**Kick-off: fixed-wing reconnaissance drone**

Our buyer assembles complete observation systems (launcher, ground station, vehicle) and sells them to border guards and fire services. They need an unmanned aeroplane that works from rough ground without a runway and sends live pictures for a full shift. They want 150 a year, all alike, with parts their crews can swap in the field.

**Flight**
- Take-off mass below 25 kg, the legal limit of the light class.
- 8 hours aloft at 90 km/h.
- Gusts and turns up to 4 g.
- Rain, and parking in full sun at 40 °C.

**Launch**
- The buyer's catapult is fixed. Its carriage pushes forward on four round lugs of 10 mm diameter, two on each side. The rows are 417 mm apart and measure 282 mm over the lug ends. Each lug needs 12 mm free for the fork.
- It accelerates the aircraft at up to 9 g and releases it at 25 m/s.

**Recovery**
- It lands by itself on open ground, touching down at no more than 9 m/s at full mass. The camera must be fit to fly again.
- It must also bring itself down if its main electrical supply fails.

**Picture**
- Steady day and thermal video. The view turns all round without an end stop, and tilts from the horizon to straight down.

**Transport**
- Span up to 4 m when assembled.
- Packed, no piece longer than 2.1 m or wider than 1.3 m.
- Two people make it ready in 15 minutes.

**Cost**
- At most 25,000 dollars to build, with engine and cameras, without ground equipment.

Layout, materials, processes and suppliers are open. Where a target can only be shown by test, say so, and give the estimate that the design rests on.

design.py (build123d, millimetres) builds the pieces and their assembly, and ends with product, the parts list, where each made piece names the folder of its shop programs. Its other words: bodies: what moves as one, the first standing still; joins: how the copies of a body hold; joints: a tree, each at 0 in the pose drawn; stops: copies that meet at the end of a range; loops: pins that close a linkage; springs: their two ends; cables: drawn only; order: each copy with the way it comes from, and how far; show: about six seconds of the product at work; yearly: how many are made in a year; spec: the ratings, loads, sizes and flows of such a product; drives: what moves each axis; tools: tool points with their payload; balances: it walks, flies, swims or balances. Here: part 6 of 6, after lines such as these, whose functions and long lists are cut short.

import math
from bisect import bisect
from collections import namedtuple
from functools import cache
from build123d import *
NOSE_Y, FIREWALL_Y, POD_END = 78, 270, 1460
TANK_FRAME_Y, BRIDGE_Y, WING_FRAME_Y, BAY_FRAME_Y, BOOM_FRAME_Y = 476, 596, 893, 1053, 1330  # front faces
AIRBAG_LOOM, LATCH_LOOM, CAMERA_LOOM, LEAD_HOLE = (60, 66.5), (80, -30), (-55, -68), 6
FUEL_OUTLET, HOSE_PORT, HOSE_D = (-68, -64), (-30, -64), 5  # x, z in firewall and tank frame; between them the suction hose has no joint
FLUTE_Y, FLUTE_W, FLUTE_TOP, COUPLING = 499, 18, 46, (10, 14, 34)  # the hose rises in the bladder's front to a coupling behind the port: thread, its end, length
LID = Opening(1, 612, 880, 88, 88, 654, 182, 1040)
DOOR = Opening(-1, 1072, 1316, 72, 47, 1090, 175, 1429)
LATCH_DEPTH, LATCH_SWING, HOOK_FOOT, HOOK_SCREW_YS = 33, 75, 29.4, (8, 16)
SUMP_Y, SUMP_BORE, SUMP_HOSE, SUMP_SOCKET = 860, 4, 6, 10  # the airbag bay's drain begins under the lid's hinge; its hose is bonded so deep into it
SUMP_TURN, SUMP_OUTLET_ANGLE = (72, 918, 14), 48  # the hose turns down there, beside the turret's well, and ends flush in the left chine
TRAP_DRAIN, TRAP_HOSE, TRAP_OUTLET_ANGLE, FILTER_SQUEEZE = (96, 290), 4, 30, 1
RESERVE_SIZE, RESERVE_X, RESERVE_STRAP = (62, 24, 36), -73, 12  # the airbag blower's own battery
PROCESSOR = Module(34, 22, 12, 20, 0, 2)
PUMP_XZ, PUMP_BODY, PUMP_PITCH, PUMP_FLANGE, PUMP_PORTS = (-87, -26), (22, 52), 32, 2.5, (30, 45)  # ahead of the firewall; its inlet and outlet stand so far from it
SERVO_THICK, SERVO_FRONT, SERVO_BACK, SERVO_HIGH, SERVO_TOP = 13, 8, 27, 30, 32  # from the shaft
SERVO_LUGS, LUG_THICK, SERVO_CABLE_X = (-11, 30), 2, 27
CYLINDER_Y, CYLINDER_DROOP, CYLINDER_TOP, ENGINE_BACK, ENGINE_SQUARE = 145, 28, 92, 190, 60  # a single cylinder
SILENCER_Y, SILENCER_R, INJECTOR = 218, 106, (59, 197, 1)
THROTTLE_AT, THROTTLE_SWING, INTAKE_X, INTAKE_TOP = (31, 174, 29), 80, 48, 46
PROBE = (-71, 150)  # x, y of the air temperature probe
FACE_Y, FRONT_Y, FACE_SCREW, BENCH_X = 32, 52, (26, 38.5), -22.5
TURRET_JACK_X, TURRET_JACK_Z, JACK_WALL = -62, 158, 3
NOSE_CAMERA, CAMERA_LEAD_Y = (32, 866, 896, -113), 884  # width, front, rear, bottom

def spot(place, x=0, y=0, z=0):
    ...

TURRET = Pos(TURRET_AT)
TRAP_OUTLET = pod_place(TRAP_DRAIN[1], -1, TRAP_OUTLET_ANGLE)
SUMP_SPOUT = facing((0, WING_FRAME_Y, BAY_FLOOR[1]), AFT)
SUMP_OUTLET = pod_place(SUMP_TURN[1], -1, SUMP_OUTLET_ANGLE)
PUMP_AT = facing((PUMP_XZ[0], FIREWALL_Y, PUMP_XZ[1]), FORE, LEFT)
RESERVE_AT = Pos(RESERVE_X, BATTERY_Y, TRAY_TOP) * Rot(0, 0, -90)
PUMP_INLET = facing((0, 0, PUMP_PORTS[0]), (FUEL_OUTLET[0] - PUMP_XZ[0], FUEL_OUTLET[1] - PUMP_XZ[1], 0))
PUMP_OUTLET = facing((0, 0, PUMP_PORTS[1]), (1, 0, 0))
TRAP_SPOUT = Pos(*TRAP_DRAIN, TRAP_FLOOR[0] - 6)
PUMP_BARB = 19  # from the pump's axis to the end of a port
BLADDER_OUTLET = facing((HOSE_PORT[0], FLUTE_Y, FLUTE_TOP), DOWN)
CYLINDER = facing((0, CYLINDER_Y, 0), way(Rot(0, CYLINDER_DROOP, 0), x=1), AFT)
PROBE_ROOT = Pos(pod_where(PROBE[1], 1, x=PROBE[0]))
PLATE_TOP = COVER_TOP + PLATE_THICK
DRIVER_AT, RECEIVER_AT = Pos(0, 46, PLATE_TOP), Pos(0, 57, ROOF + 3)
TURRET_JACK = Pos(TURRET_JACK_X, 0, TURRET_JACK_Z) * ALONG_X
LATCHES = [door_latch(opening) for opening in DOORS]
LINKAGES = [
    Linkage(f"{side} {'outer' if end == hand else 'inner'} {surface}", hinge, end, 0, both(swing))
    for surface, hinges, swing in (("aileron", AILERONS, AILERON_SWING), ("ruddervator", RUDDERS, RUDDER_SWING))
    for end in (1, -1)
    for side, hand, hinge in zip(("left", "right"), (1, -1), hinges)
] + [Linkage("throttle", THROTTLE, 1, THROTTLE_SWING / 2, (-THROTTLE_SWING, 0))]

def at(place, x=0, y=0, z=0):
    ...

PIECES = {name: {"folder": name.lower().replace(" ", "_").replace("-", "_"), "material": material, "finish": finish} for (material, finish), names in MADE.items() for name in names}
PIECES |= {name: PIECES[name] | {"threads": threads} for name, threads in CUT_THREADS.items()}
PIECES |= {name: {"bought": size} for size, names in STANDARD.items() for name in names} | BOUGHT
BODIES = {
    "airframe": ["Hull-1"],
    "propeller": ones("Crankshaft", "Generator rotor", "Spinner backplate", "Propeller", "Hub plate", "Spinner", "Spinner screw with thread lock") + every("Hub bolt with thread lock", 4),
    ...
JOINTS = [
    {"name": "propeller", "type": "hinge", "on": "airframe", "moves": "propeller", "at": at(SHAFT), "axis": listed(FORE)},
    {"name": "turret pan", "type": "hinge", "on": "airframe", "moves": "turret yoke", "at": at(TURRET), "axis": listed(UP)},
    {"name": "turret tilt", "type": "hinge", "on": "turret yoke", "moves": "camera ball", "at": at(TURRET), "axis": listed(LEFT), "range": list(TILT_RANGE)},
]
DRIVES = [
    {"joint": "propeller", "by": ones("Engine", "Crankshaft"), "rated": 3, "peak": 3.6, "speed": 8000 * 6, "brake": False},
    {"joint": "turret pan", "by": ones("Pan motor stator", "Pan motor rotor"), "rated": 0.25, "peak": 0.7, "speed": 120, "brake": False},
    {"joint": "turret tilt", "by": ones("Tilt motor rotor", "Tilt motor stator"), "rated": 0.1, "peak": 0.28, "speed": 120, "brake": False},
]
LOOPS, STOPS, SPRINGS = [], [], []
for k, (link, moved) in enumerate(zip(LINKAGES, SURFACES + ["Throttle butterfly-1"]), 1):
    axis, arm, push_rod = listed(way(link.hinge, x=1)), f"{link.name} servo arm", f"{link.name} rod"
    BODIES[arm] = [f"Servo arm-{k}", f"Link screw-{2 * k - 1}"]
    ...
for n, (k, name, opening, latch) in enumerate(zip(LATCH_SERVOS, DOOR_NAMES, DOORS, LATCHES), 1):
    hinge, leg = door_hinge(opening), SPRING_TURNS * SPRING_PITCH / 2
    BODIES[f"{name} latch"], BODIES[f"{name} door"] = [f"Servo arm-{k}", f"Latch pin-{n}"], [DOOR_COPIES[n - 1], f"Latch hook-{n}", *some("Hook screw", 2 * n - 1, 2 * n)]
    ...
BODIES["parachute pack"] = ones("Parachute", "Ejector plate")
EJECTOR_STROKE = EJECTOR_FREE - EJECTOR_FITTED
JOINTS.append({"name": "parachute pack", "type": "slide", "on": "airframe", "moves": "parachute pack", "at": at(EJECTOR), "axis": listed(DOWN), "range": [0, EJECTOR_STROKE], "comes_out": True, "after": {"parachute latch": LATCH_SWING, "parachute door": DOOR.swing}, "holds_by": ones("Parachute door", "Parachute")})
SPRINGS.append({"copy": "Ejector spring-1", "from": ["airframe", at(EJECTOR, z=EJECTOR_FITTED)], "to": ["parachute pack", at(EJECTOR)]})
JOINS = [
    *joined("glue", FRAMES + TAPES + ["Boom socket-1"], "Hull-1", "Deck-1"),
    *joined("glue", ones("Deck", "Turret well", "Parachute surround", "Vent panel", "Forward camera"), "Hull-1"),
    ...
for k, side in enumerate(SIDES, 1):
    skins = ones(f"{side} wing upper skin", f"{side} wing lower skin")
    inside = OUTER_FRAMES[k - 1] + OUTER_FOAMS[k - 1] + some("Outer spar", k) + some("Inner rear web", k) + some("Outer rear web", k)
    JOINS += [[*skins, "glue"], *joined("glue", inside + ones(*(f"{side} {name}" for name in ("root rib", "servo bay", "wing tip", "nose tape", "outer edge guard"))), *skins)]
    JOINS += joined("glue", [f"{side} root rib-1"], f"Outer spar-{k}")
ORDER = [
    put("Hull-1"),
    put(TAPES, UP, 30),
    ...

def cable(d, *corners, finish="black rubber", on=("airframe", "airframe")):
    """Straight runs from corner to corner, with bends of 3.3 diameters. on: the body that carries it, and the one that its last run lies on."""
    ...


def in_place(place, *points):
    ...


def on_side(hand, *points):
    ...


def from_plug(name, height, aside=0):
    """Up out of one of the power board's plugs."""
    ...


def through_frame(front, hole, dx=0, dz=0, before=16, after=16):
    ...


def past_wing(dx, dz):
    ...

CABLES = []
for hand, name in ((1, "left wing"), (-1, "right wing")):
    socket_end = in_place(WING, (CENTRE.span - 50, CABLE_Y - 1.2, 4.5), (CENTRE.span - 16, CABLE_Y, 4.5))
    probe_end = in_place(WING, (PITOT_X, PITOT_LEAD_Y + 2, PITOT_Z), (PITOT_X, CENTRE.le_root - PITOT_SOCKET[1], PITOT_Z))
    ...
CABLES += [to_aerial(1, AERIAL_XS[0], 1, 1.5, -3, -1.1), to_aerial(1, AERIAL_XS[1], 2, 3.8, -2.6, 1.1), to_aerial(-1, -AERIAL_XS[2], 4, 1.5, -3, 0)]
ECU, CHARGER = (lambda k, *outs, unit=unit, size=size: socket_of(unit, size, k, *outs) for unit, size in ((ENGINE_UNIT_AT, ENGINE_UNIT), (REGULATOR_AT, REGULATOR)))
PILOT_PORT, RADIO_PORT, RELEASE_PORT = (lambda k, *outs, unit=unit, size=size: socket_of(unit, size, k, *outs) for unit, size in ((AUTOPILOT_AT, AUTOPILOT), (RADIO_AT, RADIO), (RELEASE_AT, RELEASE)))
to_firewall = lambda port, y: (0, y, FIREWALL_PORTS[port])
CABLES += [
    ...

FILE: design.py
    cable(4, *in_place(CYLINDER, (20, 0, CYLINDER_TOP + 11), (39, 0, CYLINDER_TOP + 11)), (40, 202, -50), (16, 205, -14), (16, 186, -14)),
    cable(2.5, *ECU(3, 14), to_firewall(3, 309), to_firewall(3, 262), (0, 252, 22), (0, 222, 21), (14, 197, 16), (38, 192, 29), (38, 202, 29)),
    cable(1.5, spot(PROBE_ROOT, z=-8), (*PROBE, 12), (-28.6, PROBE[1], 12)),
    cable(HOSE_D, spot(BLADDER_OUTLET, z=COUPLING[2]), *((HOSE_PORT[0], y, HOSE_PORT[1]) for y in (FLUTE_Y, 440)), (FUEL_OUTLET[0], 320, FUEL_OUTLET[1]), (FUEL_OUTLET[0], FIREWALL_Y - PUMP_PORTS[0], FUEL_OUTLET[1]), spot(PUMP_AT * PUMP_INLET, z=PUMP_BARB), finish="yellow rubber"),
    cable(HOSE_D, *in_place(PUMP_AT * PUMP_OUTLET, (0, 0, PUMP_BARB), (0, 0, 75)), (56, 225, -10), INJECTOR, finish="yellow rubber"),
    # the water trap's drain, bonded into the hull
    cable(TRAP_HOSE, *in_place(TRAP_SPOUT, (0, 0, 0), (0, 0, -10)), *in_place(TRAP_OUTLET, (0, 0, -12), (0, 0, 0)), finish="clear"),
    # the airbag bay's drain, potted in the wing frame and bonded into the hull
    cable(SUMP_HOSE, *in_place(SUMP_SPOUT, (0, 0, -SUMP_SOCKET), (0, 0, SUMP_TURN[1] - WING_FRAME_Y)), SUMP_TURN, *in_place(SUMP_OUTLET, (0, 0, -16), (0, 0, 0)), finish="clear"),
    # avionics
    cable(4, *from_plug("autopilot", -8, 6), (-10, 345, 2), *PILOT_PORT(0, 28)[::-1]),
    cable(2.5, *from_plug("radio", -2), (24, 400, 8), *RADIO_PORT(0, 20)[::-1]),
    cable(3, *PILOT_PORT(1, 40), *RADIO_PORT(1, 24)[::-1], finish="blue rubber"),
    cable(2.5, *PILOT_PORT(3, 34), *on_side(-1, *past_wing(3.5, 0.5)), *in_place(TURRET * RECEIVER_AT, (17, 0, 40), (17, 0, 12))),
    # recovery: supply, engine enable, blower signal and the autopilot's line at the release controller, its own lead to each latch, and the blower's battery
    cable(2.5, *from_plug("release", 2), (62, 430, 0), *RELEASE_PORT(3, 30)[::-1]),
    cable(2, *PILOT_PORT(2, 24), (-30, 400, -2), (50, 440, -4), *RELEASE_PORT(2, 28)[::-1]),
    cable(2.5, *RELEASE_PORT(1, 50), (AIRBAG_LOOM[0], 440, 50), *through_frame(TANK_FRAME_Y, AIRBAG_LOOM, before=10), (AIRBAG_LOOM[0], 633, AIRBAG_LOOM[1]), (31, 633, LATCHES[0].position.Z), (31, 646, LATCHES[0].position.Z)),
    cable(2.5, *RELEASE_PORT(0, 60), *past_wing(5.5, 1), *through_frame(BAY_FRAME_Y, LATCH_LOOM, after=15), (LATCH_LOOM[0], BAY_FRAME_Y + 15, -2),
          *in_place(LATCHES[1], (SERVO_CABLE_X, -22, 54), (SERVO_CABLE_X, 0, 54), (SERVO_CABLE_X, 0, SERVO_BACK))),
    *(cable(2, *from_plug("recovery battery", 12, aside), (-40, 390 + aside, 14), *in_place(RESERVE_AT, (24 - aside, -8, 62), (24 - aside, -8, RESERVE_SIZE[2])), finish=finish) for aside, finish in ((0, "red rubber"), (3, "black rubber"))),
    cable(3, *from_plug("blower", 44), *on_side(-1, (AIRBAG_LOOM[0], 440, 50), *through_frame(TANK_FRAME_Y, AIRBAG_LOOM, before=10), (AIRBAG_LOOM[0], 630, AIRBAG_LOOM[1]), (64, 646, 61), (50, 646, 61))),
    # video: the forward camera's lead with its 12 V, and the turret's Ethernet, run to the radio
    cable(3, *RADIO_PORT(3, 14), *on_side(-1, (70, 441, 44), *past_wing(4, -5.5), (90, 912, -25)), *((CAMERA_LOOM[0], y, CAMERA_LOOM[1]) for y in (910, CAMERA_LEAD_Y)), (0, CAMERA_LEAD_Y, CAMERA_LOOM[1]), (0, CAMERA_LEAD_Y, -86.5), finish="blue rubber"),
    cable(4, *RADIO_PORT(2, 22), *on_side(-1, (70, 433, 40), *past_wing(-1, 5.2)), *in_place(TURRET * TURRET_JACK, (-30, 12, -34), (0, 2, -34), (0, 2, -14)), finish="blue rubber"),
    # turret: its own lead has a loop that lets it hang 150 mm below its well
    cable(3, *from_plug("turret", 26), *on_side(-1, *past_wing(3.8, 4.4)), *in_place(TURRET * TURRET_JACK, (-30, -2, -30), (0, -2, -30), (0, -2, -14))),
    cable(4, *in_place(TURRET, (TURRET_JACK_X + 34, 0, TURRET_JACK_Z), (-14, 0, TURRET_JACK_Z), (14, -36, 164), (62, -20, 168), (62, 30, 176), (0, 30, 190), (0, 0, 186), (0, 0, 150))),
    cable(2.5, *in_place(TURRET, (0, 8, 142), (0, 25, 142), (0, 25, 124), (0, 36, 124))),
    cable(2.5, *in_place(TURRET, (0, 23, 105), (0, 46, 105), (0, 46, PLATE_TOP))),
    cable(1.5, *in_place(TURRET, (8, 15, 127.6), (10, 26, 125), (10, 36, 125))),
    cable(2.2, *in_place(TURRET, (-1, 0, 118), (-1, 0, 66), (57, 0, 66), (57, 0, 0), (13.8, 0, 0), (13.8, 0, 16), (BENCH_X + PROCESSOR.height, 0, 16)), on=("turret yoke", "camera ball")),
    *(cable(1.5, *in_place(TURRET, *corners), on=("camera ball", "camera ball")) for corners in (
        [(-10.5, -14, 24), (6, -14, 24), (15.4, -9, 13)],
        [(-10.5, -18, 16), (-2, -18, 16), (-2, -18, 5)],
        [(-16, 9, 20), (-16, 17, 20)],
        [(-16, -25, 14), (-16, -34, 14), (-30, -34, 14), (-30, -14, 7)],
    )),
]

ROLL = lambda angle: {link.name: angle * (1 if "left" in link.name else -1) for link in LINKAGES if "aileron" in link.name}
PITCH_UP = lambda angle: {link.name: angle for link in LINKAGES if "ruddervator" in link.name}
product = {
    "name": "Fixed-wing reconnaissance drone",
    "yearly": 150,
    "pieces": PIECES,

    "bodies": BODIES,
    "joins": JOINS,
    "joints": JOINTS,
    "loops": LOOPS,
    "stops": STOPS,
    "springs": SPRINGS,
    "drives": DRIVES,
    "tools": [{"on": "Turret face-1", "at": at(TURRET, y=FRONT_Y), "payload_kg": 0}],
    "balances": True,
    # Supply rails
    #   25 V, 8 A: the regulator, from the generator or the ground power socket. It charges the 5 Ah battery with 2 A while that one's thermistor allows, and draws on it for peaks
    #   24 V bus: from the regulator through a 15 A fuse and two MOSFETs, which the outside main switch turns on softly; off, it cuts every drive
    #   24 V, 5 A fuse each: left wing, right wing (two servos and a pitot probe each), tail (four servos), release controller, turret
    #   24 V, 5 A fuse, through the outside engine switch and a MOSFET that autopilot and release controller must both hold on; any of the three stops the engine: engine controller (1 A), which drives
    #     ignition, injector and fuel pump (0.5 A), passes supply and CAN on to the throttle servo (0.5 A), and reads crank sensor and air temperature probe through the engine's loom
    #   22 V, 4 A, from the recovery battery alone, through a 7 A fuse and a MOSFET of the release controller: airbag blower, which has its own driver. That battery lasts 6 minutes, and charges itself from the bus
    #   12 V, 2 A: radio, which feeds the forward camera.  5 V, 2 A: autopilot, which feeds the satellite receiver. Each converter has a 2 A fuse
    # Signals
    #   Two CAN buses at 500 kbit/s, each a line with 120 ohm in the last servo at both ends: left wing - autopilot - right wing, and tail - autopilot - engine controller - throttle
    #   Ethernet, 100 Mbit/s, switched in the radio: autopilot, forward camera, and through the slip ring the turret's video processor, which also takes the turret's commands
    #   The release controller is on neither bus. It has a serial line from the autopilot, and drives each latch servo by a lead of its own; once armed, it acts on its own cell
    #     if that line asks or falls silent, the supply fails or the aircraft tumbles: it drops the engine's enable, waits 1 s for the propeller, opens both doors and starts the blower.
    #     Unarmed, it goes off with the main switch; off or unplugged, it lets neither engine nor blower run
    #   Turret: the motor driver runs the pan motor and reads its encoder directly; the tilt motor, its encoder and the cameras are reached through
    #     the slip ring and the video processor. Each servo has its driver and encoder inside; no axis has a brake
    "cables": CABLES,
    "order": ORDER,
    "show": [
        {"move": {"propeller": 720, "turret pan": 180, "turret tilt": -30, **PITCH_UP(20)}, "seconds": 1.5, "steady": True},
        {"move": {"propeller": 1440, "turret pan": 100, "turret tilt": -80, **ROLL(18), **PITCH_UP(-20)}, "seconds": 1.5, "steady": True},
        {"move": {"propeller": 2160, "turret pan": 0, "turret tilt": 0, "throttle": -THROTTLE_SWING, **ROLL(-18), **PITCH_UP(0)}, "seconds": 1.5, "steady": True},
        {"move": {"parachute latch": LATCH_SWING, "airbag latch": LATCH_SWING, **ROLL(0)}, "seconds": 0.5},
        {"move": {"parachute door": DOOR.swing, "airbag door": LID.swing}, "seconds": 1},
        {"move": {"parachute pack": EJECTOR_STROKE}, "seconds": 0.5},
    ],
    # The mass is the most at take-off; as drawn, with a full bladder and this turret, 0.8 kg of payload is left.
    # The balance point lies at 21% of the mean chord when full, and at 28% when dry
    "spec": {"size": [3500, 1830, None], "grams": 23000, "volts": 24, "use": "vehicle, outdoor"},
}
